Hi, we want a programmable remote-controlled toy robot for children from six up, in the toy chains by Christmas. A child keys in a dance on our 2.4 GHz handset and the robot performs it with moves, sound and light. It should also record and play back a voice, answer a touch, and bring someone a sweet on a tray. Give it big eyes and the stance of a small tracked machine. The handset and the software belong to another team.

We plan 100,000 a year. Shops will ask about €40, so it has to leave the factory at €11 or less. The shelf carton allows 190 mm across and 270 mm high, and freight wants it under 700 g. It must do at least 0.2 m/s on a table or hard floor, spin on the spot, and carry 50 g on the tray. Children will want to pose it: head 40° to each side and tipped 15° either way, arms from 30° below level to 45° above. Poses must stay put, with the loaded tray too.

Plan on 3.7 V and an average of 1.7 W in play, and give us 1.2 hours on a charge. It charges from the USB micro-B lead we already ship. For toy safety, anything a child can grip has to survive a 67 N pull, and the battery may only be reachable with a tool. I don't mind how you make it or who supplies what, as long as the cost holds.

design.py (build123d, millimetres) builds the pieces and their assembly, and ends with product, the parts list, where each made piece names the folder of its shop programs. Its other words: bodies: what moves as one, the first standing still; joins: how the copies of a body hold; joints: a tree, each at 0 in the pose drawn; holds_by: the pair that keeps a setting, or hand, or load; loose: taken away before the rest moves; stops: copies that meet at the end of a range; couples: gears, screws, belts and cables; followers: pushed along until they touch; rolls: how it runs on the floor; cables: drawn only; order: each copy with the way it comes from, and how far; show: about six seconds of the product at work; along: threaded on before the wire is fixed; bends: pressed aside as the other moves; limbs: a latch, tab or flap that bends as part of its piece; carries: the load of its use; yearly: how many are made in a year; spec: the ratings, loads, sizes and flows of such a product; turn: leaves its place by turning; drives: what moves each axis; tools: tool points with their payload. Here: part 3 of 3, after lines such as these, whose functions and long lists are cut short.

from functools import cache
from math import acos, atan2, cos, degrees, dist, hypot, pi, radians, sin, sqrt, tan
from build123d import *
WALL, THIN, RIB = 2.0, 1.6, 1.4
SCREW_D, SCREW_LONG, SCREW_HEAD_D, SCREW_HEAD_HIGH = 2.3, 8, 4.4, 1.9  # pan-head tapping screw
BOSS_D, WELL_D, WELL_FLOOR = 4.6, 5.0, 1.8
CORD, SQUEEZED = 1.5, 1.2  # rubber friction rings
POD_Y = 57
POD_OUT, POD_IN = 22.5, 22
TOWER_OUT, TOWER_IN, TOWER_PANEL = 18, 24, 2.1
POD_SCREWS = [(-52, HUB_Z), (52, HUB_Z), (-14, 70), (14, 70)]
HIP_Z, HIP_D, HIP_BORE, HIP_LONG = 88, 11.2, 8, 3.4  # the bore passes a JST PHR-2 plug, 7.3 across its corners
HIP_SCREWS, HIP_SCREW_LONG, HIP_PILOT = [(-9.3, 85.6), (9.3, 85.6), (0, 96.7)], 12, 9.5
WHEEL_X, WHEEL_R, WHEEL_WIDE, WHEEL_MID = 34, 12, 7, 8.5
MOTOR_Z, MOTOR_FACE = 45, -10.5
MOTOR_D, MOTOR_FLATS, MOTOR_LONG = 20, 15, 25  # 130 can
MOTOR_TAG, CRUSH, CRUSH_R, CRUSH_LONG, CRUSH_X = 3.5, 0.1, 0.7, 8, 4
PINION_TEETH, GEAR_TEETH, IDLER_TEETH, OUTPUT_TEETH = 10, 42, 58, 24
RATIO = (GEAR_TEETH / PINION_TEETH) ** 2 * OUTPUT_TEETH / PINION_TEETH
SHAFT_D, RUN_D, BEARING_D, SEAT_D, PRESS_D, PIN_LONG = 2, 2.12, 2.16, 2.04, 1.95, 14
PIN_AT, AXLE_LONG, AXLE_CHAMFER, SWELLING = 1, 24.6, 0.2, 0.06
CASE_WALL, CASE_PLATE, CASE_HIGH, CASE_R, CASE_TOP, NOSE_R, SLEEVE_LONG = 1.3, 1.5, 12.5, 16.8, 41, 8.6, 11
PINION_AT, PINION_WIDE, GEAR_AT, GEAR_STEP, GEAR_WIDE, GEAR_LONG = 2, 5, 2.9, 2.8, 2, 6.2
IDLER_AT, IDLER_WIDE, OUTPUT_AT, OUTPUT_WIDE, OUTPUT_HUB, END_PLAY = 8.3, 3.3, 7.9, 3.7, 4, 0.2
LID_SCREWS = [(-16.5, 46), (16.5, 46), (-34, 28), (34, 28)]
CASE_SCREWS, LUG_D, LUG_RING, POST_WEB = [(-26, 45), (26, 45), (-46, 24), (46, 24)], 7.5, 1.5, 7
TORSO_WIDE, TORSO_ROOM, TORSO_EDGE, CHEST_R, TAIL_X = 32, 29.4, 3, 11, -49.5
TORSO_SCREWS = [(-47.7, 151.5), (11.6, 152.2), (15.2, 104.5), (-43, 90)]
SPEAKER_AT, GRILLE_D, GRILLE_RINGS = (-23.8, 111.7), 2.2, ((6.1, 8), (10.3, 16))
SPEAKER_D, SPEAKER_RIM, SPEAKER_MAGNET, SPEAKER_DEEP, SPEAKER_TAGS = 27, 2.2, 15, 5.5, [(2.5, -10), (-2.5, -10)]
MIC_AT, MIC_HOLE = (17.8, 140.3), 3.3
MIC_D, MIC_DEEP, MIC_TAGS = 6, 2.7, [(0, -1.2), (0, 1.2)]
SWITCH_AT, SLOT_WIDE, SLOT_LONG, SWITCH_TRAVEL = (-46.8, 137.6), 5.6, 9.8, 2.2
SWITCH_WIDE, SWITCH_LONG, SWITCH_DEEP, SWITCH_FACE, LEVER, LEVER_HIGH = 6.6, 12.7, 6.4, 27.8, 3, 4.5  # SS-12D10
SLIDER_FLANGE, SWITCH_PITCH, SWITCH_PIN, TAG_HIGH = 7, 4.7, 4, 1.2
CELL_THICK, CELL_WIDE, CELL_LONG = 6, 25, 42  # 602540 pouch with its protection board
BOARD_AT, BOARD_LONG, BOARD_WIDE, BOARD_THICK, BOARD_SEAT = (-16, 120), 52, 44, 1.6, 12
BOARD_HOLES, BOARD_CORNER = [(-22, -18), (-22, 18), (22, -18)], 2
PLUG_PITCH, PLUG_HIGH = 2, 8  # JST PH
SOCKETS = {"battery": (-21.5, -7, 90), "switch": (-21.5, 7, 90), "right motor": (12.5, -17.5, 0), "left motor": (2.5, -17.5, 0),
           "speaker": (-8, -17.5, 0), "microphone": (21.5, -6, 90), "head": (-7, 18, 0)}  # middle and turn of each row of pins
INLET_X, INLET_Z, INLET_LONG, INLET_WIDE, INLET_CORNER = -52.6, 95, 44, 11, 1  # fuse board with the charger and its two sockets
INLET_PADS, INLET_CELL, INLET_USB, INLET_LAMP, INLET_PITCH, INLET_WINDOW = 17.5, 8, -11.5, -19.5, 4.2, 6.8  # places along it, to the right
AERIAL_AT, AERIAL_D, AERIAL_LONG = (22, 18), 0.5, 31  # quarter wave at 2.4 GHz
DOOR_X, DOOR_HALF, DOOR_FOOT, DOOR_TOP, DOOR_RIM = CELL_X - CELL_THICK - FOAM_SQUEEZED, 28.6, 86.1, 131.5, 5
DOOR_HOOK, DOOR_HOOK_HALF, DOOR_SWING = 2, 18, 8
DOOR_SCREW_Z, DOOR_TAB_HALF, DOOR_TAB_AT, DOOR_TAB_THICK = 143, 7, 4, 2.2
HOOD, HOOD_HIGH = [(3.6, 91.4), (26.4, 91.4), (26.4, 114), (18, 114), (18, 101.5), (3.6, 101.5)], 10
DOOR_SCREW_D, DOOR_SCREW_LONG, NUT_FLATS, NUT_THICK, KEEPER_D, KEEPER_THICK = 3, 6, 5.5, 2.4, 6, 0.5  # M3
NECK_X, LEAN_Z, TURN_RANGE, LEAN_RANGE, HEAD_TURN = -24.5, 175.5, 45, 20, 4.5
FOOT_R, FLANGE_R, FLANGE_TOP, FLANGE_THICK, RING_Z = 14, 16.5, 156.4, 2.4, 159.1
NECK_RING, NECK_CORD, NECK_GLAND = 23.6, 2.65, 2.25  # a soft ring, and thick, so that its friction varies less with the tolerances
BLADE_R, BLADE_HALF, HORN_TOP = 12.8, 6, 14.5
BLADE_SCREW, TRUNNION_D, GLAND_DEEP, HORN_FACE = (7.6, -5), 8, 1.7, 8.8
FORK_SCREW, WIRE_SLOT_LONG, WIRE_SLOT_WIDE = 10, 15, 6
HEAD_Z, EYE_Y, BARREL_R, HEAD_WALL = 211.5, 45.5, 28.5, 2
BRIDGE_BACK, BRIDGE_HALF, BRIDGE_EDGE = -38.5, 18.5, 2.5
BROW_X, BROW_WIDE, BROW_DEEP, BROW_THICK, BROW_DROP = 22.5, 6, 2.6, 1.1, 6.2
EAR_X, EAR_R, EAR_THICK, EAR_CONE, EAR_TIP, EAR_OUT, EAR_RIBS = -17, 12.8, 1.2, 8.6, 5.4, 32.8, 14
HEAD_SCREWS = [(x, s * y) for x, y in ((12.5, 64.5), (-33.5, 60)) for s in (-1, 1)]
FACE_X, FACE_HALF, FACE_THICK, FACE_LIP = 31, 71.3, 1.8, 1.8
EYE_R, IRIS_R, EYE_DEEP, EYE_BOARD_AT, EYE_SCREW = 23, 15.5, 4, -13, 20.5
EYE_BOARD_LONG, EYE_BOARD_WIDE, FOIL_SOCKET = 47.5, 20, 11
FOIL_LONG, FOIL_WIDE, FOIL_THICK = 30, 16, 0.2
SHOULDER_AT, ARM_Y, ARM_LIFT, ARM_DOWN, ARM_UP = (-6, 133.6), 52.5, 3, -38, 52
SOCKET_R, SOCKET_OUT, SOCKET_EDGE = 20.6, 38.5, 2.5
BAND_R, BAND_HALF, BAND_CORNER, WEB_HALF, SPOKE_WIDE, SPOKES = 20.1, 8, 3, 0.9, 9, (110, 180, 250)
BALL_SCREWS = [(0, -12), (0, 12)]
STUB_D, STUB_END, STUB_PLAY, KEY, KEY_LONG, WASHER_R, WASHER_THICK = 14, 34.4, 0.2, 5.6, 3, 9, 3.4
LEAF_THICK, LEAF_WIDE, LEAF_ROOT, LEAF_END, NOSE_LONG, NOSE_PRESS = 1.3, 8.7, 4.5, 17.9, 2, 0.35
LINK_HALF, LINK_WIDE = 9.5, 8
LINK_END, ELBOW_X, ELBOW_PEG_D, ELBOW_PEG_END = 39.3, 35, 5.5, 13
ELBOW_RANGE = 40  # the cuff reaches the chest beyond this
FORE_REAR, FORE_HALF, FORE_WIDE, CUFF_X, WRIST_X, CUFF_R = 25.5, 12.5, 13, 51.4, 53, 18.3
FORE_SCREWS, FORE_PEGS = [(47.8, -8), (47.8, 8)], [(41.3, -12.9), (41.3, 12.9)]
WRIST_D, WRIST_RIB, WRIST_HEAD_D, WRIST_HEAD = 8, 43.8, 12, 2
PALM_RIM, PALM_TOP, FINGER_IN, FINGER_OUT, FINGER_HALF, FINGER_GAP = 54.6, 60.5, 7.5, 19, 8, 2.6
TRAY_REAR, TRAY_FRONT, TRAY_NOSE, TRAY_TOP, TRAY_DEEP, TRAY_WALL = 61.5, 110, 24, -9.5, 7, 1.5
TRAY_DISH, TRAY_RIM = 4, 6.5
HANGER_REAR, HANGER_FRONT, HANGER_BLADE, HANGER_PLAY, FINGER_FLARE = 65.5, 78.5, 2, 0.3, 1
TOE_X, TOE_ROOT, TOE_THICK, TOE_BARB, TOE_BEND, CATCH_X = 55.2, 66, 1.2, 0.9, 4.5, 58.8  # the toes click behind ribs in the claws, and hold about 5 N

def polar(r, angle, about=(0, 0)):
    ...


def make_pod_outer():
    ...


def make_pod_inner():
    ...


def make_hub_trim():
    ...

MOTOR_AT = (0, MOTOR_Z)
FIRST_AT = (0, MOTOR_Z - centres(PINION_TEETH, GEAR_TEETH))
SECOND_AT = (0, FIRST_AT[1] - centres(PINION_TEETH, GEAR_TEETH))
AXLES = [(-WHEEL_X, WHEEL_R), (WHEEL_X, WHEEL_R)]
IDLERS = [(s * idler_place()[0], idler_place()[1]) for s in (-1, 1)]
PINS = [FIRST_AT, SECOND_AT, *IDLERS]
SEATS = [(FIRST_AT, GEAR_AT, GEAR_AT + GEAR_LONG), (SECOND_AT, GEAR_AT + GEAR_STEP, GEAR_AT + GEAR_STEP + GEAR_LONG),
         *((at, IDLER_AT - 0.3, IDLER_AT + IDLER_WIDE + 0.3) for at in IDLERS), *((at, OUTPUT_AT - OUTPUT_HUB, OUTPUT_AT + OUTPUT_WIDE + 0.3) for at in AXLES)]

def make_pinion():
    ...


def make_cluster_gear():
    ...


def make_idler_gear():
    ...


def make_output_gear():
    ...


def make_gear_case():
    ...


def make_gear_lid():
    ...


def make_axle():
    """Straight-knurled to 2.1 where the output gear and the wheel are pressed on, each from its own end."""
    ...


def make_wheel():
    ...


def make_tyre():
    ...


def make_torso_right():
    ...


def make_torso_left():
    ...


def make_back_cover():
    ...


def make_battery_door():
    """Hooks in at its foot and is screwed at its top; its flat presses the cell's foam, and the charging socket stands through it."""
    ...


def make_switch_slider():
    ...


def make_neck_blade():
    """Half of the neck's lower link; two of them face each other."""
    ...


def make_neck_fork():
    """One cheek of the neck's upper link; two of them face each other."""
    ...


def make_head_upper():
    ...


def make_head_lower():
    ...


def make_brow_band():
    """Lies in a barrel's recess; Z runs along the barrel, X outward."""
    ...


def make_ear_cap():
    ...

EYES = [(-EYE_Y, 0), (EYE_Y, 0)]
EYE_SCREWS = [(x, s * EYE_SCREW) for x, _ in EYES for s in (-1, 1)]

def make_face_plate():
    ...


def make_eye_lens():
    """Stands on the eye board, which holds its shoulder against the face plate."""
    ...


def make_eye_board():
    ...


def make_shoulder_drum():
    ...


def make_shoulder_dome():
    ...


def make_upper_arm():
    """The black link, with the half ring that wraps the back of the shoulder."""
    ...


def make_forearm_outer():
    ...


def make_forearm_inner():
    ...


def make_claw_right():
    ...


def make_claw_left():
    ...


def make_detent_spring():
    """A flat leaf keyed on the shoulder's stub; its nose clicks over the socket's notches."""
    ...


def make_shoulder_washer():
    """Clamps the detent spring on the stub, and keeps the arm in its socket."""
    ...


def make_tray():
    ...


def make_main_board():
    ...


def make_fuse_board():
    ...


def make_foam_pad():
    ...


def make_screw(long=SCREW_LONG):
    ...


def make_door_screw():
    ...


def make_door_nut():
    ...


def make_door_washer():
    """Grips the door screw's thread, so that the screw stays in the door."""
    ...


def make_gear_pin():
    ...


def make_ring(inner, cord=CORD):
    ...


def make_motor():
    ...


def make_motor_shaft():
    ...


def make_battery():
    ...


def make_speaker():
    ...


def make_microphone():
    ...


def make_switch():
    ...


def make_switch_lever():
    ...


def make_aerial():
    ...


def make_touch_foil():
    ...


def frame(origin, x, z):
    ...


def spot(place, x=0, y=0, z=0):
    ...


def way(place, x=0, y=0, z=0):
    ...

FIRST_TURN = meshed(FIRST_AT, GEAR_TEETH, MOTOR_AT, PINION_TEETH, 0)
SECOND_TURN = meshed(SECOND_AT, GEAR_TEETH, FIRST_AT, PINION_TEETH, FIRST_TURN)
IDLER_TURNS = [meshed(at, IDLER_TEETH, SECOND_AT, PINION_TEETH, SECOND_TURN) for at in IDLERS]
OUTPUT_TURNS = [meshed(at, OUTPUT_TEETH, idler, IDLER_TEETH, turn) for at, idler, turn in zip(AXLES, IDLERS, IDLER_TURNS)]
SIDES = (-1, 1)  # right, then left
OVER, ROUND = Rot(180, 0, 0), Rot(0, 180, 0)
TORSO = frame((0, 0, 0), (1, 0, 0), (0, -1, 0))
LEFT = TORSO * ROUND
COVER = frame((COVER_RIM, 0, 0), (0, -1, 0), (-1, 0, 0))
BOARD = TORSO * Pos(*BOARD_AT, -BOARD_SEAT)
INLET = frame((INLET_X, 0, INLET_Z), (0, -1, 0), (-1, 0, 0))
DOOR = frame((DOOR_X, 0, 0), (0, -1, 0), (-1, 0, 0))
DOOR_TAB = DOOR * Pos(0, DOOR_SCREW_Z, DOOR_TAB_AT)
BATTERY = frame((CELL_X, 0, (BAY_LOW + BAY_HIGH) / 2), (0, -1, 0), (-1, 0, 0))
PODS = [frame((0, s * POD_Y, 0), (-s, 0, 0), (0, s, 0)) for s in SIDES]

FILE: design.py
DRIVES = [pod * Pos(0, 0, MOTOR_FACE) for pod in PODS]
NECK = Pos(NECK_X, 0, LEAN_Z) * Rot(0, 0, HEAD_TURN) * frame((0, 0, 0), (0, 1, 0), (1, 0, 0))
NECK_HALVES = [NECK, NECK * ROUND]
HEAD = Pos(NECK_X, 0, HEAD_Z) * Rot(0, 0, HEAD_TURN)
FACE = HEAD * frame((FACE_X, 0, 0), (0, 1, 0), (1, 0, 0))
EYE_BOARDS = [FACE * Pos(*eye, EYE_BOARD_AT - BOARD_THICK) * Rot(0, 0, 90) for eye in EYES]
FOIL = HEAD * Pos(0, 0, BRIDGE_HALF - HEAD_WALL)
ALONG = (cos(radians(ARM_LIFT)), 0, sin(radians(ARM_LIFT)))
ARMS = [frame((SHOULDER_AT[0], s * ARM_Y, SHOULDER_AT[1]), ALONG, (0, s, 0)) for s in SIDES]
CLAWS = [frame((SHOULDER_AT[0], s * ARM_Y, SHOULDER_AT[1]), ALONG, (0, -1, 0)) for s in SIDES]
DETENTS = [arm * OVER * Pos(0, 0, ARM_Y - STUB_END) for arm in ARMS]
TRAY = frame((SHOULDER_AT[0], 0, SHOULDER_AT[1]), ALONG, (-ALONG[2], 0, ALONG[0])) * Pos(0, 0, TRAY_TOP - TRAY_DEEP)


def on_left(at, z):
    """A place on the left flank, Z outward."""
    return LEFT * Pos(-at[0], at[1], z)


SPEAKER, MIC, SWITCH = on_left(SPEAKER_AT, TORSO_ROOM), on_left(MIC_AT, TORSO_ROOM), on_left(SWITCH_AT, SWITCH_FACE)

if __name__ == "__main__":
    screw = make_screw()
    assembly = Compound(children=[
        TORSO * make_torso_left(),  # Torso left-1
        TORSO * make_torso_right(),  # Torso right-1
        *[TORSO * Pos(*at, WELL_FLOOR) * screw for at in TORSO_SCREWS],  # Torso screw
        COVER * make_back_cover(),  # Back cover-1
        BATTERY * make_battery(),  # Battery-1
        BATTERY * Pos(0, 0, CELL_THICK) * make_foam_pad(),  # Foam pad-1
        DOOR * make_battery_door(),  # Battery door-1
        DOOR_TAB * Pos(0, 0, DOOR_TAB_THICK) * make_door_screw(),  # Door screw-1
        DOOR_TAB * Pos(0, 0, 0.05) * make_door_washer(),  # Door washer-1
        DOOR_TAB * Pos(0, 0, -0.11 - RIB - NUT_THICK) * make_door_nut(),  # Door nut-1
        BOARD * make_main_board(),  # Main board-1
        BOARD * Pos(*AERIAL_AT, BOARD_THICK) * make_aerial(),  # Aerial-1
        *[BOARD * Pos(*at, BOARD_THICK) * screw for at in BOARD_HOLES],  # Board screw
        INLET * make_fuse_board(),  # Fuse board-1
        SPEAKER * make_speaker(),  # Speaker-1
        MIC * make_microphone(),  # Microphone-1
        SWITCH * make_switch(),  # Slide switch-1
        SWITCH * Pos(0, -SWITCH_TRAVEL / 2) * make_switch_lever(),  # Switch lever-1
        SWITCH * Pos(0, -SWITCH_TRAVEL / 2, 0.2) * make_switch_slider(),  # Switch slider-1
        *[pod * ROUND * make_pod_inner() for pod in PODS],  # Pod inner shell
        *[pod * make_pod_outer() for pod in PODS],  # Pod outer shell
        *[pod * Pos(0, 0, POD_OUT) * make_hub_trim() for pod in PODS],  # Hub trim
        *[pod * ROUND * Pos(*at, WELL_FLOOR) * screw for pod in PODS for at in POD_SCREWS],  # Pod screw
        *[pod * ROUND * Pos(*at, POD_Y - TORSO_ROOM) * make_screw(HIP_SCREW_LONG) for pod in PODS for at in HIP_SCREWS],  # Hip screw
        *[drive * make_gear_case() for drive in DRIVES],  # Gear case
        *[drive * Pos(0, 0, CASE_HIGH) * make_gear_lid() for drive in DRIVES],  # Gear lid
        *[drive * Pos(*at, CASE_HIGH + CASE_PLATE) * screw for drive in DRIVES for at in LID_SCREWS],  # Lid screw
        *[drive * Pos(*at, WALL) * screw for drive in DRIVES for at in CASE_SCREWS],  # Case screw
        *[drive * Pos(*MOTOR_AT) * make_motor() for drive in DRIVES],  # Motor
        *[drive * Pos(*MOTOR_AT) * make_motor_shaft() for drive in DRIVES],  # Motor shaft
        *[drive * Pos(*MOTOR_AT, PINION_AT) * make_pinion() for drive in DRIVES],  # Pinion
        *[drive * Pos(*at, PIN_AT) * make_gear_pin() for drive in DRIVES for at in PINS],  # Gear pin
        *[drive * Pos(*at, z) * Rot(0, 0, turn) * make_cluster_gear() for drive in DRIVES for (at, z, _), turn in zip(SEATS, (FIRST_TURN, SECOND_TURN))],  # Cluster gear
        *[drive * Pos(*at, IDLER_AT) * Rot(0, 0, turn) * make_idler_gear() for drive in DRIVES for at, turn in zip(IDLERS, IDLER_TURNS)],  # Idler gear
        *[drive * Pos(*at, OUTPUT_AT) * Rot(0, 0, turn) * make_output_gear() for drive in DRIVES for at, turn in zip(AXLES, OUTPUT_TURNS)],  # Output gear
        *[drive * Pos(*at) * make_axle() for drive in DRIVES for at in AXLES],  # Axle
        *[pod * Pos(*at, WHEEL_MID) * make_wheel() for pod in PODS for at in AXLES],  # Wheel
        *[pod * Pos(*at, WHEEL_MID) * make_tyre() for pod in PODS for at in AXLES],  # Tyre
        *[half * make_neck_blade() for half in NECK_HALVES],  # Neck blade
        *[half * Pos(*BLADE_SCREW, BLADE_HALF - 2.3) * screw for half in NECK_HALVES],  # Blade screw
        Pos(NECK_X, 0, RING_Z) * make_ring(NECK_RING, NECK_CORD),  # Neck ring-1
        *[half * make_neck_fork() for half in NECK_HALVES],  # Neck fork
        *[half * Pos(0, 0, BLADE_HALF - GLAND_DEEP / 2) * make_ring(TRUNNION_D) for half in NECK_HALVES],  # Lean ring
        HEAD * OVER * make_head_lower(),  # Head lower shell-1
        HEAD * make_head_upper(),  # Head upper shell-1
        *[HEAD * Pos(s * FORK_SCREW, 0, HEAD_WALL - BRIDGE_HALF) * screw for s in SIDES],  # Fork screw
        *[HEAD * OVER * Pos(*at, WELL_FLOOR) * screw for at in HEAD_SCREWS],  # Head screw
        *[HEAD * frame((EAR_X, s * EYE_Y, 0), (1, 0, 0), (0, s, 0)) * make_ear_cap() for s in SIDES],  # Ear cap
        *[HEAD * frame((BROW_X, s * EYE_Y, 0), (0, s, 0), (s, 0, 0)) * make_brow_band() for s in SIDES],  # Brow band
        FACE * make_face_plate(),  # Face plate-1
        *[FACE * Pos(*eye, EYE_BOARD_AT) * make_eye_lens() for eye in EYES],  # Eye lens
        *[board * make_eye_board() for board in EYE_BOARDS],  # Eye board
        *[FACE * Pos(*at, EYE_BOARD_AT - BOARD_THICK) * OVER * screw for at in EYE_SCREWS],  # Eye screw
        FOIL * make_touch_foil(),  # Touch foil-1
        *[arm * OVER * make_shoulder_drum() for arm in ARMS],  # Shoulder drum
        *[arm * make_shoulder_dome() for arm in ARMS],  # Shoulder dome
        *[arm * make_upper_arm() for arm in ARMS],  # Upper arm
        *[arm * OVER * Pos(*at, WEB_HALF + WELL_FLOOR) * screw for arm in ARMS for at in BALL_SCREWS],  # Shoulder screw
        *[detent * make_detent_spring() for detent in DETENTS],  # Detent spring
        *[detent * Pos(0, 0, LEAF_THICK) * make_shoulder_washer() for detent in DETENTS],  # Shoulder washer
        *[detent * Pos(0, 0, LEAF_THICK + WASHER_THICK) * screw for detent in DETENTS],  # Detent screw
        *[arm * Pos(ELBOW_X, s * (LINK_HALF + SQUEEZED / 2)) * Rot(90, 0, 0) * make_ring(ELBOW_PEG_D) for arm in ARMS for s in SIDES],  # Elbow ring
        *[arm * make_forearm_outer() for arm in ARMS],  # Forearm outer
        *[arm * OVER * make_forearm_inner() for arm in ARMS],  # Forearm inner
        *[arm * OVER * Pos(*at, WELL_FLOOR) * screw for arm in ARMS for at in FORE_SCREWS],  # Forearm screw
        *[claw * make_claw_right() for claw in CLAWS],  # Claw right half
        *[claw * make_claw_left() for claw in CLAWS],  # Claw left half
        *[claw * Pos(WRIST_RIB - SQUEEZED / 2, 0) * Rot(0, 90, 0) * make_ring(WRIST_D) for claw in CLAWS],  # Wrist ring
        TRAY * make_tray(),  # Tray-1
    ])


# ---------------------------------------------------------------- product

GREEN, BLACK, NATURAL = "#8fe03a plastic", "#1a1a1c plastic", "white plastic"
NAMES, ACETAL = ("right", "left"), "acetal (POM)"
MOTOR = "brushed DC motor, 130 size, 3.7 V 2 W, 8000 rpm, 0.9 A stalled, knurled shaft, with 100 nF suppression capacitor"
SLIDE_SWITCH = "slide switch SS-12D10, 2 A"
MOTOR_RPM, MOTOR_RATED, MOTOR_STALL, GEARING = 8000, 0.001, 0.003, 0.72  # N m, and the train's efficiency


def made(name, finish, material="ABS", **more):
    return {name: {"folder": name.lower().replace(" ", "_"), "material": material, "finish": finish, **more}}


def copies(name, side, each=1):
    """The copies of a piece that belong to the right (0) or left (1) side."""
    return [f"{name}-{side * each + k + 1}" for k in range(each)]


def hinge(name, on, moves, at, axis, **more):
    return {"name": name, "type": "hinge", "on": on, "moves": moves, "at": at, "axis": axis, **more}


def put(names, place, x=0, y=0, z=0, travel=30):
    return {"put": names, "from": way(place, x, y, z), "travel": travel}


def stretched_on(names):
    # Rings and tyres are whole, and are stretched over their flange or bead
    return {"put": names, "in_place": "opened"}


def drive_train(i):
    """Bodies, joints, couples and joins of one pod's gearing."""
    side, drive = NAMES[i], DRIVES[i]
    ends = ("rear", "front")[::-SIDES[i]]
    (first, second), idlers, outputs = copies("Cluster gear", i, 2), copies("Idler gear", i, 2), copies("Output gear", i, 2)
    turning = {f"{side} rotor": (MOTOR_AT, copies("Motor shaft", i) + copies("Pinion", i)), f"{side} first gear": (FIRST_AT, [first]), f"{side} second gear": (SECOND_AT, [second])}
    joins = [[*copies("Pinion", i), *copies("Motor shaft", i), "press"], [*copies("Motor", i), *copies("Gear case", i), "press"],
             [*copies("Hub trim", i), *copies("Pod outer shell", i), "glue"]]
    couples = []

    def mesh(follows, driver, ratio, *between):
        couples.append({"follows": f"{side} {follows}", "drive": f"{side} {driver}", "ratio": -ratio, "between": list(between)})

    for k, end in enumerate(ends):
        axle, wheel, tyre = (copies(name, i, 2)[k] for name in ("Axle", "Wheel", "Tyre"))
        turning[f"{side} {end} idler"] = (IDLERS[k], [idlers[k]])
        turning[f"{side} {end} wheel"] = (AXLES[k], [axle, outputs[k], wheel, tyre])
        joins += [[outputs[k], axle, "press"], [wheel, axle, "press"], [tyre, wheel, "press"]]  # the tyre grips by its stretch, over the wheel's bead
    rear, front = ends.index("rear"), ends.index("front")
    mesh("rear idler", "rear wheel", OUTPUT_TEETH / IDLER_TEETH, idlers[rear], outputs[rear])
    mesh("second gear", "rear idler", IDLER_TEETH / PINION_TEETH, second, idlers[rear])
    mesh("front idler", "second gear", PINION_TEETH / IDLER_TEETH, idlers[front], second)
    mesh("front wheel", "front idler", IDLER_TEETH / OUTPUT_TEETH, outputs[front], idlers[front])
    mesh("first gear", "second gear", GEAR_TEETH / PINION_TEETH, first, second)
    mesh("rotor", "first gear", GEAR_TEETH / PINION_TEETH, *copies("Pinion", i), first)
    joints = [hinge(name, "frame", name, spot(drive, *at, CASE_HIGH / 2), [0, 1, 0]) for name, (at, _) in turning.items()]
    return {name: parts for name, (_, parts) in turning.items()}, joints, couples, joins


def arm_bodies(i):
    side = NAMES[i]
    return {f"{side} upper arm": [*(c for name in ("Shoulder drum", "Shoulder dome", "Upper arm", "Detent spring", "Shoulder washer", "Detent screw") for c in copies(name, i)),
                                  *copies("Shoulder screw", i, 2), *copies("Elbow ring", i, 2)],
            f"{side} forearm": [*copies("Forearm outer", i), *copies("Forearm inner", i), *copies("Forearm screw", i, 2)],
            f"{side} claw": [*copies("Claw right half", i), *copies("Claw left half", i), *copies("Wrist ring", i)]}


def arm_joints(i):
    """The lowered forearm comes to rest just over its pod; the raised claw clears the head when that faces forward."""
    side, arm = NAMES[i], ARMS[i]
    return [hinge(f"{side} shoulder", "frame", f"{side} upper arm", spot(arm, z=SOCKET_OUT - 2 - ARM_Y), [0, -1, 0],
                  range=[ARM_DOWN - ARM_LIFT, ARM_UP - ARM_LIFT], after={"neck turn": -HEAD_TURN}, holds_by=[*copies("Detent spring", i), f"Torso {side}-1"]),
            hinge(f"{side} elbow", f"{side} upper arm", f"{side} forearm", spot(arm, ELBOW_X), way(arm, y=1),
                  range=[0, ELBOW_RANGE], holds_by=[copies("Elbow ring", i, 2)[0], *copies("Forearm outer", i)]),
            hinge(f"{side} wrist", f"{side} forearm", f"{side} claw", spot(arm, WRIST_X), way(arm, x=1), holds_by=[*copies("Wrist ring", i), *copies("Forearm outer", i)])]


def arm_stops(i):
    side = NAMES[i]
    return [*({"joint": f"{side} shoulder", "at": end - ARM_LIFT, "between": [*copies("Shoulder drum", i), f"Torso {side}-1"]} for end in (ARM_DOWN, ARM_UP)),
            {"joint": f"{side} elbow", "at": 0, "between": [*copies("Upper arm", i), *copies("Forearm outer", i)]},
            {"joint": f"{side} elbow", "at": ELBOW_RANGE, "between": [*copies("Upper arm", i), *copies("Forearm inner", i)]}]


def toe(i):
    """The tray's spring toe, which its claw's outer half presses aside as the tray slides."""
    s = SIDES[i]
    return {"name": f"{NAMES[i]} toe", "of": "Tray-1", "box": [[TOE_X - 1, s * ARM_Y - 3, -1], [TOE_ROOT + 1, s * ARM_Y + 3, TRAY_DEEP]],
            "at": spot(TRAY, TOE_ROOT + 1, s * (ARM_Y + (HANGER_BLADE - TOE_THICK) / 2), TRAY_DEEP / 2), "axis": way(TRAY, z=s), "range": [0, TOE_BEND]}


def pod_steps(i):
    side, pod = NAMES[i], PODS[i]
    one, two = (lambda name: copies(name, i)), (lambda name: copies(name, i, 2))
    steps = []
    for k in range(2):
        steps += [{"group": f"{side} axle {k + 1}", "steps": [{"put": [two("Axle")[k]]}, put([two("Output gear")[k]], pod, z=-1)]},
                  {"group": f"{side} wheel {k + 1}", "steps": [{"put": [two("Wheel")[k]]}, stretched_on([two("Tyre")[k]])]}]
    steps.append({"group": f"{side} drive", "steps": [
        {"put": one("Gear case")}, put(one("Motor") + one("Motor shaft"), pod, z=-1), put(one("Pinion"), pod, z=1), put(copies("Gear pin", i, 4), pod, z=1),
        *(put([gear], pod, z=1) for gear in two("Cluster gear")), put(two("Idler gear"), pod, z=1), *(put([f"@{side} axle {k}"], pod, z=1) for k in (1, 2)),
        put(one("Gear lid"), pod, z=1), put(copies("Lid screw", i, 4), pod, z=1), *(put([f"@{side} wheel {k}"], pod, z=1) for k in (1, 2))]})
    steps.append({"group": f"{side} pod", "steps": [
        {"put": one("Pod inner shell")}, put([f"@{side} drive"], pod, z=1, travel=45), put(copies("Case screw", i, 4), pod, z=1),
        put(one("Pod outer shell"), pod, z=1), put(copies("Pod screw", i, 4), pod, z=-1, travel=40), put(one("Hub trim"), pod, z=1)]})
    return steps

def arm_steps(i):
    side, arm = NAMES[i], ARMS[i]
    one, two = (lambda name: copies(name, i)), (lambda name: copies(name, i, 2))
    return [{"group": f"{side} claw", "steps": [{"put": one("Claw right half")}, put(one("Claw left half"), CLAWS[i], z=-1), stretched_on(one("Wrist ring"))]},
            {"group": f"{side} shoulder", "steps": [{"put": one("Shoulder dome")}, put(one("Upper arm"), arm, z=-1), put(one("Shoulder drum"), arm, z=-1),
                                                    put(two("Shoulder screw"), arm, z=-1), *(put([ring], arm, y=s, travel=10) for ring, s in zip(two("Elbow ring"), SIDES))]},
            {"group": f"{side} arm", "steps": [{"put": one("Forearm outer")}, put([f"@{side} shoulder"], arm, z=-1), put([f"@{side} claw"], arm, z=-1),
                                               put(one("Forearm inner"), arm, z=-1), put(two("Forearm screw"), arm, z=-1)]}]


def limb_steps(i):
    """A pod and an arm go on to their half of the torso, and are screwed from inside."""
    side, pod = NAMES[i], PODS[i]
    return [put([f"@{side} pod"], pod, z=1), put(copies("Hip screw", i, 3), pod, z=-1), put([f"@{side} arm"], pod, z=1),
            *(put(copies(name, i), pod, z=-1) for name in ("Detent spring", "Shoulder washer", "Detent screw"))]


def every(name, count):
    return copies(name, 0, count)


TRAINS = [drive_train(i) for i in (0, 1)]


# ---------------------------------------------------------------- wiring

POWER_WIRE, MOTOR_WIRE, FINE_WIRE = 1.4, 1.1, 0.8  # 24, 26 and 30 AWG
WORLD, PAIR = Location(), ("red", "black")


def by(at, heading, place=WORLD, body="frame"):
    """A point on a wire's way, and the way it runs there."""
    return [body, spot(place, *at), way(place, *Vector(heading).normalized())]


def wire(d, colour, *points):
    return {"d": d, "finish": f"{colour} plastic", "through": list(points)}


def plug(name, pin, ways=2):
    """From a pin of one of the main board's sockets out through its plug."""
    x, y, turn = SOCKETS[name]
    at = polar(PLUG_PITCH * (pin - (ways - 1) / 2), turn, (x, y))
    return [by((*at, BOARD_THICK + high), (0, 0, 1), BOARD) for high in (0, PLUG_HIGH)]


def motor_lead(i, k):
    """Through the hip's spigot, down the tower and over the motor's sleeve to its tag; the right pair has a loop by which the torso opens."""
    pod, s, tag = PODS[i], SIDES[k] * -SIDES[i], MOTOR_Z + MOTOR_FLATS / 2
    round_board = [by((-10 + 1.5 * SIDES[k], -3.5, 97), (0.6, 0, -0.8)), by((-4 + 1.5 * SIDES[k], 4, HIP_Z), (0.2, 1, 0))]
    loop = [by((-3 + SIDES[k], -8, 114), (0, 0, 1)), by((-13, -10, 126 + SIDES[k]), (-1, 0, 0)), by((-23 - SIDES[k], -10, 112), (0, 0, -1)),
            by((-10, -12, HIP_Z + 4 - SIDES[k]), (1, -0.4, -0.4))]
    return wire(MOTOR_WIRE, PAIR[k], *plug(f"{NAMES[i]} motor", k), *(round_board if i else loop),
                by((0.8 * s, HIP_Z, -TOWER_IN - 6), (0, 0, 1), pod), by((0.8 * s, HIP_Z, -TOWER_IN + 2), (0, 0, 1), pod), by((1.5 * s, HIP_Z - 8, -14.5), (0, -1, 0), pod),
                by((MOTOR_TAG * s, tag + 10, -15), (0, -1, 0), pod), by((MOTOR_TAG * s, tag + 3.2, -22), (0, 0, -1), pod),
                by((MOTOR_TAG * s, tag + 1, MOTOR_FACE + 2.2 - MOTOR_LONG), (0, 0, -1), pod))


def battery_lead(k):
    """From the plug on the fuse board, under the door's hood to the cell's end."""
    s, crown = SIDES[k], DOOR_X - HOOD_HIGH + 1.2
    return wire(POWER_WIRE, PAIR[k], *(by((INLET_CELL - s * PLUG_PITCH / 2, 0, BOARD_THICK + high), (0, 0, 1), INLET) for high in (0, PLUG_HIGH)),
                by((crown, -INLET_CELL - 5 + s, INLET_Z - 0.8 * s), (0, -1, 0)), by((crown, -22.5 - 0.8 * s, 103), (0, -0.15, 1)),
                by((-57, -24.9, 111 - 0.9 * s), (1, 0, 0.1)), by((CELL_LONG / 2, -3.5 - 0.9 * s, CELL_THICK / 2 - 1), (-1, 0, -0.4), BATTERY))


def supply_lead(k):
    """From the main board to its pad on the fuse board."""
    s = SIDES[k]
    return wire(POWER_WIRE, PAIR[k], *plug("battery", k), by((-39.5, -5 - 0.8 * s, 105), (-0.4, -0.15, -1)), by((-45, -INLET_PADS + 0.5 - 0.8 * s, 97.8 - 1.1 * s), (-1, -0.1, -0.7)),
                by((INLET_PADS, -s * INLET_PITCH / 2, 0), (0, 0, 1), INLET))


def switch_lead(k):
    z = SWITCH_AT[1] + SWITCH_PITCH * k
    return wire(POWER_WIRE, "red", *plug("switch", k), by((-40.3, -5, z - 3), (-0.5, 0, 0.85)), by((SWITCH_AT[0], 3, z), (0, 1, 0)),
                by((0, SWITCH_PITCH * k, -SWITCH_DEEP - SWITCH_PIN), (0, 0, 1), SWITCH))


def speaker_lead(k):
    x = SPEAKER_AT[0] + 1.2 * SIDES[k]
    return wire(FINE_WIRE, PAIR[1 - k], *plug("speaker", k), by((x, -1.5, 98.5), (0, 0, -1)), by((x, 2.5, 94.5), (0, 1, 0)), by((x, 12, 94.5), (0, 1, 0)),
                by((*SPEAKER_TAGS[k], -SPEAKER_RIM - TAG_HIGH), (0, 0, 1), SPEAKER))


def microphone_lead(k):
    return wire(FINE_WIRE, PAIR[1 - k], *plug("microphone", k), by((11, -4, 124 + SIDES[k]), (0.45, 0, 0.9)), by((MIC_AT[0], 8, MIC_AT[1] - 2 + SIDES[k]), (0, 1, 0.2)),
                by((*MIC_TAGS[k], -MIC_DEEP - TAG_HIGH), (0, 0, 1), MIC))


def head_lead(pin):
    """One of seven wires that make a slack loop under the neck and go up it: four to the right eye's plug, three to the left's."""
    side, k = divmod(pin, 4)
    x, y = (0, 0) if k == 3 else polar(FINE_WIRE + 0.15, SIDES[side] * (150 - 60 * k))
    start, up, along = plug("head", pin, 7), (0, 0, 1), PLUG_PITCH * (k - 1.5)
    row = start[0][1][0]
    loop = [by((row, -10, 131), (0, -1, 0)), by((row, -15, 136), up), by(((row + NECK_X + x) / 2, -8, 142.5), (0, 1, 0.4))]
    neck = [by((NECK_X + x, y - 1.5, FLANGE_TOP - 5), up), by((x, y, LEAN_Z - HEAD_Z), up, HEAD, "neck"), by((x, y, -BRIDGE_HALF + 1), up, HEAD, "head")]
    return wire(FINE_WIRE, ("red", "blue", "green", "yellow")[k], *start, *loop, *neck, by((-5 + along, SIDES[side] * 20, along), (0, SIDES[side], 0), HEAD, "head"),
                *(by((along, 0, -deep), up, EYE_BOARDS[side], "head") for deep in (PLUG_HIGH + 1, 0)))


def foil_lead():
    """From its plug on the right eye board, in a loop that lets the crown be laid beside the head."""
    return wire(FINE_WIRE, "yellow", *(by((FOIL_SOCKET - PLUG_PITCH / 2, 0, -deep), (0, 0, -1), EYE_BOARDS[0], "head") for deep in (0, PLUG_HIGH + 1)),
                by((-28, -28, 8), (0, 1, 0), HEAD, "head"), by((-16, 20, 6), (1, 0, 0), HEAD, "head"), by((0, 0, -FOIL_THICK), (0, 0, 1), FOIL, "head"))


# Rails. VBAT: 3.7 V from the cell through the fuse board (2 A PTC), J1, the slide switch (J2) and Q1, Q14, Q15; 0.45 A mean, 1.4 A with both motors stalled.
# +3V0: from U1, 30 mA, for controller, memory, receiver and microphone.
# VBUS: 5 V from the fuse board's USB micro-B socket, behind the back cover, to its charger; 0.28 A. The cell stays plugged in behind the screwed door.
# Motors: driver U5 (dead time, interlock, brake, thermal cut-out, 1 A limit). Left: PTC F1, J4, two leads through the left hip. Right: PTC F2, J3, two leads through the right hip.
# A stalled motor draws 0.68 A: the controller reads that on its shunt and stops it, and failing that its PTC (0.3 A hold, 0.6 A trip) cuts it off.
# The drives are timed, with no encoders. The controller's program ramps each start and stop over 0.3 s, or the robot rocks on to its heels.
# Speaker: amplifier U6, J5. Microphone: Q4, J6. Eyes: Q2 (blue) and Q3 (green), J7, three wires each up the neck. Aerial: U4, J8.
# Touch foil: controller input, the middle wire of J7 to the right eye board, then the foil's own plugged lead.
# The slide switch is the stop: it cuts VBAT and +3V0.
CABLES = [*(lead(k) for lead in (battery_lead, supply_lead, switch_lead, speaker_lead, microphone_lead) for k in (0, 1)),
          *(motor_lead(i, k) for i in (0, 1) for k in (0, 1)), *(head_lead(pin) for pin in range(7)), foil_lead()]

product = {
    "name": "Cady Wiri programmable RC toy robot",
    "yearly": 100000,
    "pieces": {
        **made("Torso left", GREEN), **made("Torso right", GREEN), **made("Back cover", GREEN), **made("Battery door", GREEN), **made("Switch slider", GREEN),
        **made("Pod inner shell", BLACK), **made("Pod outer shell", BLACK), **made("Hub trim", GREEN),
        **made("Gear case", NATURAL, ACETAL), **made("Gear lid", NATURAL, ACETAL),
        **made("Pinion", NATURAL, ACETAL), **made("Cluster gear", NATURAL, ACETAL), **made("Idler gear", NATURAL, "PA6"),
        **made("Output gear", NATURAL, ACETAL),
        **made("Axle", "nickel", "cold-heading steel C10C"), **made("Wheel", BLACK, ACETAL), **made("Tyre", "black rubber", "TPE"),
        **made("Neck blade", BLACK), **made("Neck fork", BLACK),
        **made("Head lower shell", GREEN), **made("Head upper shell", GREEN), **made("Ear cap", BLACK), **made("Brow band", BLACK),
        **made("Face plate", BLACK), **made("Eye lens", "clear", "PC"),
        **made("Shoulder drum", GREEN), **made("Shoulder dome", GREEN), **made("Upper arm", BLACK),
        **made("Detent spring", NATURAL, ACETAL, flexible=True), **made("Shoulder washer", NATURAL, ACETAL),
        **made("Forearm outer", GREEN), **made("Forearm inner", GREEN), **made("Claw right half", BLACK), **made("Claw left half", BLACK), **made("Tray", GREEN),
        **made("Main board", "green", "FR4"), **made("Fuse board", "green", "FR4"), **made("Eye board", "white", "FR4"), **made("Foam pad", "black foam", "foam"),
        **{f"{name} screw": {"bought": f"TAPPING {SCREW_D}x{SCREW_LONG}", "finish": "blackened steel"}
           for name in ("Torso", "Board", "Pod", "Lid", "Case", "Blade", "Fork", "Head", "Eye", "Shoulder", "Detent", "Forearm")},
        "Hip screw": {"bought": f"TAPPING {SCREW_D}x{HIP_SCREW_LONG}", "finish": "blackened steel"},
        "Door screw": {"bought": f"ISO7045 M{DOOR_SCREW_D}x{DOOR_SCREW_LONG}", "finish": "zinc steel"},
        "Door nut": {"bought": f"ISO4032 M{DOOR_SCREW_D}", "finish": "zinc steel"},
        "Door washer": {"bought": f"push-on retaining washer for M{DOOR_SCREW_D}, {KEEPER_D} x {KEEPER_THICK}, nylon", "material": "PA6", "finish": NATURAL, "grams": 0.01},
        # The neck's ring is NBR of 50 Shore A; the other rings are 70 Shore A
        "Neck ring": {"bought": f"ORING {NECK_RING}x{NECK_CORD}"},
        **{f"{name} ring": {"bought": f"ORING {inner}x{CORD}"} for name, inner in (("Lean", TRUNNION_D), ("Elbow", ELBOW_PEG_D), ("Wrist", WRIST_D))},
        "Gear pin": {"bought": f"ISO2338 {SHAFT_D}x{PIN_LONG}"},
        "Motor": {"bought": MOTOR, "material": "steel", "finish": "zinc steel", "grams": 16},
        "Motor shaft": {"bought": MOTOR, "material": "steel", "finish": "steel", "grams": 0.8},
        "Battery": {"bought": "lithium polymer battery 602540, 3.7 V 0.6 Ah, with protection board and PTC thermistor", "finish": "aluminium", "grams": 14},
        "Speaker": {"bought": "speaker 27 mm, 8 ohm 0.5 W", "material": "steel", "finish": "black plastic", "grams": 6},
        "Microphone": {"bought": "electret microphone 6 x 2.7, 3 V", "material": "aluminium", "finish": "black plastic", "grams": 0.3},
        "Slide switch": {"bought": SLIDE_SWITCH, "material": "steel", "finish": "steel", "grams": 1.4},
        "Switch lever": {"bought": SLIDE_SWITCH, "material": ACETAL, "finish": "black plastic", "grams": 0.1},
        "Aerial": {"bought": "solid tinned copper wire 0.5 x 31", "material": "copper", "finish": "tin", "grams": 0.06},
        "Touch foil": {"bought": "self-adhesive copper foil 30 x 16, with 130 mm lead and JST PH plug", "material": "copper", "finish": "copper", "grams": 0.3},
    },
    "bodies": {
        "frame": ["Torso left-1"],
        "slider": ["Switch slider-1", "Switch lever-1"],
        # Each friction ring is drawn at its free size and counted with the peg that it sits on; it may slip on either face
        "neck": [*every("Neck blade", 2), *every("Blade screw", 2), "Neck ring-1"],
        "head": ["Head lower shell-1", "Head upper shell-1", "Face plate-1", "Touch foil-1", *every("Head screw", 4), *every("Eye screw", 4),
                 *(c for name in ("Neck fork", "Lean ring", "Fork screw", "Ear cap", "Brow band", "Eye lens", "Eye board") for c in every(name, 2))],
        **arm_bodies(0), **arm_bodies(1), "tray": ["Tray-1"], **TRAINS[0][0], **TRAINS[1][0],
    },
    "joins": [
        *TRAINS[0][3], *TRAINS[1][3],
        ["Back cover-1", "Torso left-1", "snap"], ["Back cover-1", "Torso right-1", "snap"], ["Foam pad-1", "Battery-1", "glue"], ["Aerial-1", "Main board-1", "solder"],
        *([part, "Torso left-1", "glue"] for part in ("Speaker-1", "Microphone-1")), ["Door washer-1", "Door screw-1", "press"],
        *([part, "Head upper shell-1", "glue"] for part in ("Brow band-1", "Brow band-2", "Touch foil-1")),
        *([f"Claw left half-{k}", f"Claw right half-{k}", "glue"] for k in (1, 2)),
        *([f"Forearm inner-{k}", f"Forearm outer-{k}", "glue"] for k in (1, 2)),  # cemented behind the screws, where the elbow's stops pry them apart
    ],
    "joints": [
        *TRAINS[0][1], *TRAINS[1][1],
        hinge("neck turn", "frame", "neck", [NECK_X, 0, RING_Z], [0, 0, 1],
              range=[-TURN_RANGE - HEAD_TURN, TURN_RANGE - HEAD_TURN], holds_by=["Neck ring-1", "Torso left-1"]),  # this ring is greased; the others run dry
        hinge("neck lean", "neck", "head", spot(NECK), way(NECK, z=1), range=[-LEAN_RANGE, LEAN_RANGE], holds_by=["Lean ring-1", "Neck blade-1"]),
        *arm_joints(0), *arm_joints(1),
        {"name": "tray", "type": "slide", "on": "right claw", "moves": "tray", "at": spot(ARMS[0], HANGER_FRONT, -FINGER_IN), "axis": way(TRAY, x=1),
         "range": [0, 120], "loose": True},  # it hangs on both claws, and is drawn off before one arm moves alone
        {"name": "power", "type": "slide", "on": "frame", "moves": "slider", "at": spot(SWITCH), "axis": [0, 0, 1],
         "range": [0, SWITCH_TRAVEL], "holds_by": ["Switch lever-1", "Slide switch-1"]},
    ],
    "stops": [
        *arm_stops(0), *arm_stops(1),
        {"joint": "neck turn", "at": TURN_RANGE - HEAD_TURN, "between": ["Neck blade-2", "Torso right-1"]},
        {"joint": "neck turn", "at": -TURN_RANGE - HEAD_TURN, "between": ["Neck blade-2", "Torso left-1"]},
        *({"joint": "neck lean", "at": s * LEAN_RANGE, "between": ["Neck fork-1", "Neck blade-1"]} for s in SIDES),
        *({"joint": "power", "at": end, "between": ["Switch lever-1", "Slide switch-1"]} for end in (0, SWITCH_TRAVEL)),
    ],
    "couples": [*TRAINS[0][2], *TRAINS[1][2]],
    "limbs": [toe(0), toe(1)],
    "followers": [{"joint": f"{side} toe", "between": [f"{side} toe", f"Claw {side} half-{i + 1}"], "toward": -1} for i, side in enumerate(NAMES)],
    "bends": [["Detent spring-1", "Torso right-1"], ["Detent spring-2", "Torso left-1"]],
    "drives": [{"joint": f"{side} rear wheel", "by": [*copies("Motor", i), *copies("Motor shaft", i)], "rated": round(MOTOR_RATED * RATIO * GEARING, 3),
                "peak": round(MOTOR_STALL * RATIO * GEARING, 3), "speed": round(6 * MOTOR_RPM / RATIO)} for i, side in enumerate(NAMES)],
    "rolls": {"along": [1, 0, 0], "wheels": [["right rear wheel", "Tyre-1"], ["right front wheel", "Tyre-2"], ["left front wheel", "Tyre-3"], ["left rear wheel", "Tyre-4"]]},
    "tools": [{"on": "Tray-1", "at": spot(TRAY, (TRAY_REAR + TRAY_FRONT) / 2, 0, TRAY_DEEP - TRAY_DISH), "payload_kg": 0.05}],
    "carries": [{"on": ["Tray-1"], "newtons": 0.5}],
    "cables": CABLES,
    # Pinions and wheels are pressed to their bores' floors against an anvil on the shaft's far end, and output gears to the axle's collar
    # A pinion goes on once its motor is in the case: its teeth don't pass the hole for the motor's nose
    "order": [  # leads are soldered, laid and plugged in, and the gears greased, before each shell closes
        *pod_steps(0), *pod_steps(1), *arm_steps(0), *arm_steps(1),
        {"group": "neck", "steps": [
            {"put": ["Neck blade-1"]}, put(["Neck blade-2"], NECK, z=-1), put(["Blade screw-1"], NECK, z=1), put(["Blade screw-2"], NECK, z=-1), stretched_on(["Neck ring-1"]),
            put(["Lean ring-1"], NECK, z=1), put(["Lean ring-2"], NECK, z=-1), put(["Neck fork-1"], NECK, z=1), put(["Neck fork-2"], NECK, z=-1)]},
        {"group": "face", "steps": [{"put": ["Face plate-1"]}, *(put(every(name, count), FACE, z=-1) for name, count in (("Eye lens", 2), ("Eye board", 2), ("Eye screw", 4)))]},
        {"group": "crown", "steps": [{"put": ["Head upper shell-1"]}, put(["Touch foil-1"], HEAD, z=-1),
                                     *(put([band], HEAD, y=0.8 * s, z=1) for band, s in zip(every("Brow band", 2), SIDES))]},
        {"group": "head", "steps": [
            {"put": ["Head lower shell-1"]}, put(["@neck"], HEAD, z=-1), put(every("Fork screw", 2), HEAD, z=1), put(["@face"], HEAD, z=1, travel=40),
            put(every("Ear cap", 2), HEAD, z=1), put(["@crown"], HEAD, z=1, travel=40), put(every("Head screw", 4), HEAD, z=-1, travel=40)]},
        {"group": "right side", "steps": [{"put": ["Torso right-1"]}, *limb_steps(0)]},
        {"group": "switch", "steps": [{"put": ["Slide switch-1", "Switch lever-1"]}, put(["Switch slider-1"], LEFT, z=1)]},
        {"group": "board", "steps": [{"put": ["Main board-1"]}, put(["Aerial-1"], BOARD, z=1)]},
        {"group": "cell", "steps": [{"put": ["Battery-1"]}, put(["Foam pad-1"], COVER, z=1)]},
        {"group": "door", "steps": [{"put": ["Battery door-1"]}, put(["Door washer-1"], DOOR, z=-1)]},
        {"put": ["Torso left-1"]}, *limb_steps(1), put(["Speaker-1", "Microphone-1"], TORSO, z=1, travel=40), put(["@switch"], TORSO, z=1, travel=40),
        put(["@board"], TORSO, z=1), put(every("Board screw", 3), TORSO, z=1), put(["Fuse board-1", "Door nut-1"], TORSO, z=1), put(["@head"], TORSO, z=1, travel=40),
        put(["@right side"], TORSO, z=1, travel=90), put(every("Torso screw", 4), TORSO, z=1, travel=45),
        put(["@cell"], COVER, z=1),
        {"put": ["@door"], "turn": {"at": spot(DOOR, 0, DOOR_FOOT), "axis": way(DOOR, x=1), "angle": DOOR_SWING},
         "path": [way(DOOR * Rot(DOOR_SWING, 0, 0), y=DOOR_HOOK + 1), way(DOOR, z=30)]},
        put(["Door screw-1"], COVER, z=1), put(["Back cover-1"], COVER, z=1), put(["Tray-1"], TRAY, x=1, travel=35),
    ],
    "show": [
        {"move": {"power": SWITCH_TRAVEL}, "seconds": 0.3},
        {"light": True, "move": {"neck turn": -35, "neck lean": 12}, "seconds": 0.6},
        {"move": {"roll": 240, "neck turn": -HEAD_TURN, "neck lean": 0}, "seconds": 1.3},
        {"move": {"right shoulder": 15, "left shoulder": 15, "neck lean": -8}, "seconds": 0.6},
        {"move": {"right shoulder": 0, "left shoulder": 0, "neck lean": 0}, "seconds": 0.5},
        {"move": {"tray": 60}, "seconds": 0.5},
        {"move": {"left shoulder": 35, "left elbow": 30, "left wrist": 90}, "seconds": 0.7},
        {"move": {"left shoulder": 0, "left elbow": 0, "left wrist": 0}, "seconds": 0.6},
        {"move": {"tray": 0}, "seconds": 0.4},
        {"move": {"roll": 0, "neck turn": 30}, "seconds": 1.2},
    ],
    "spec": {"size": [None, 170, 240], "grams": 573, "volts": 3.7, "watts": 1.7, "run_hours": 1.2, "use": "toy"},
}
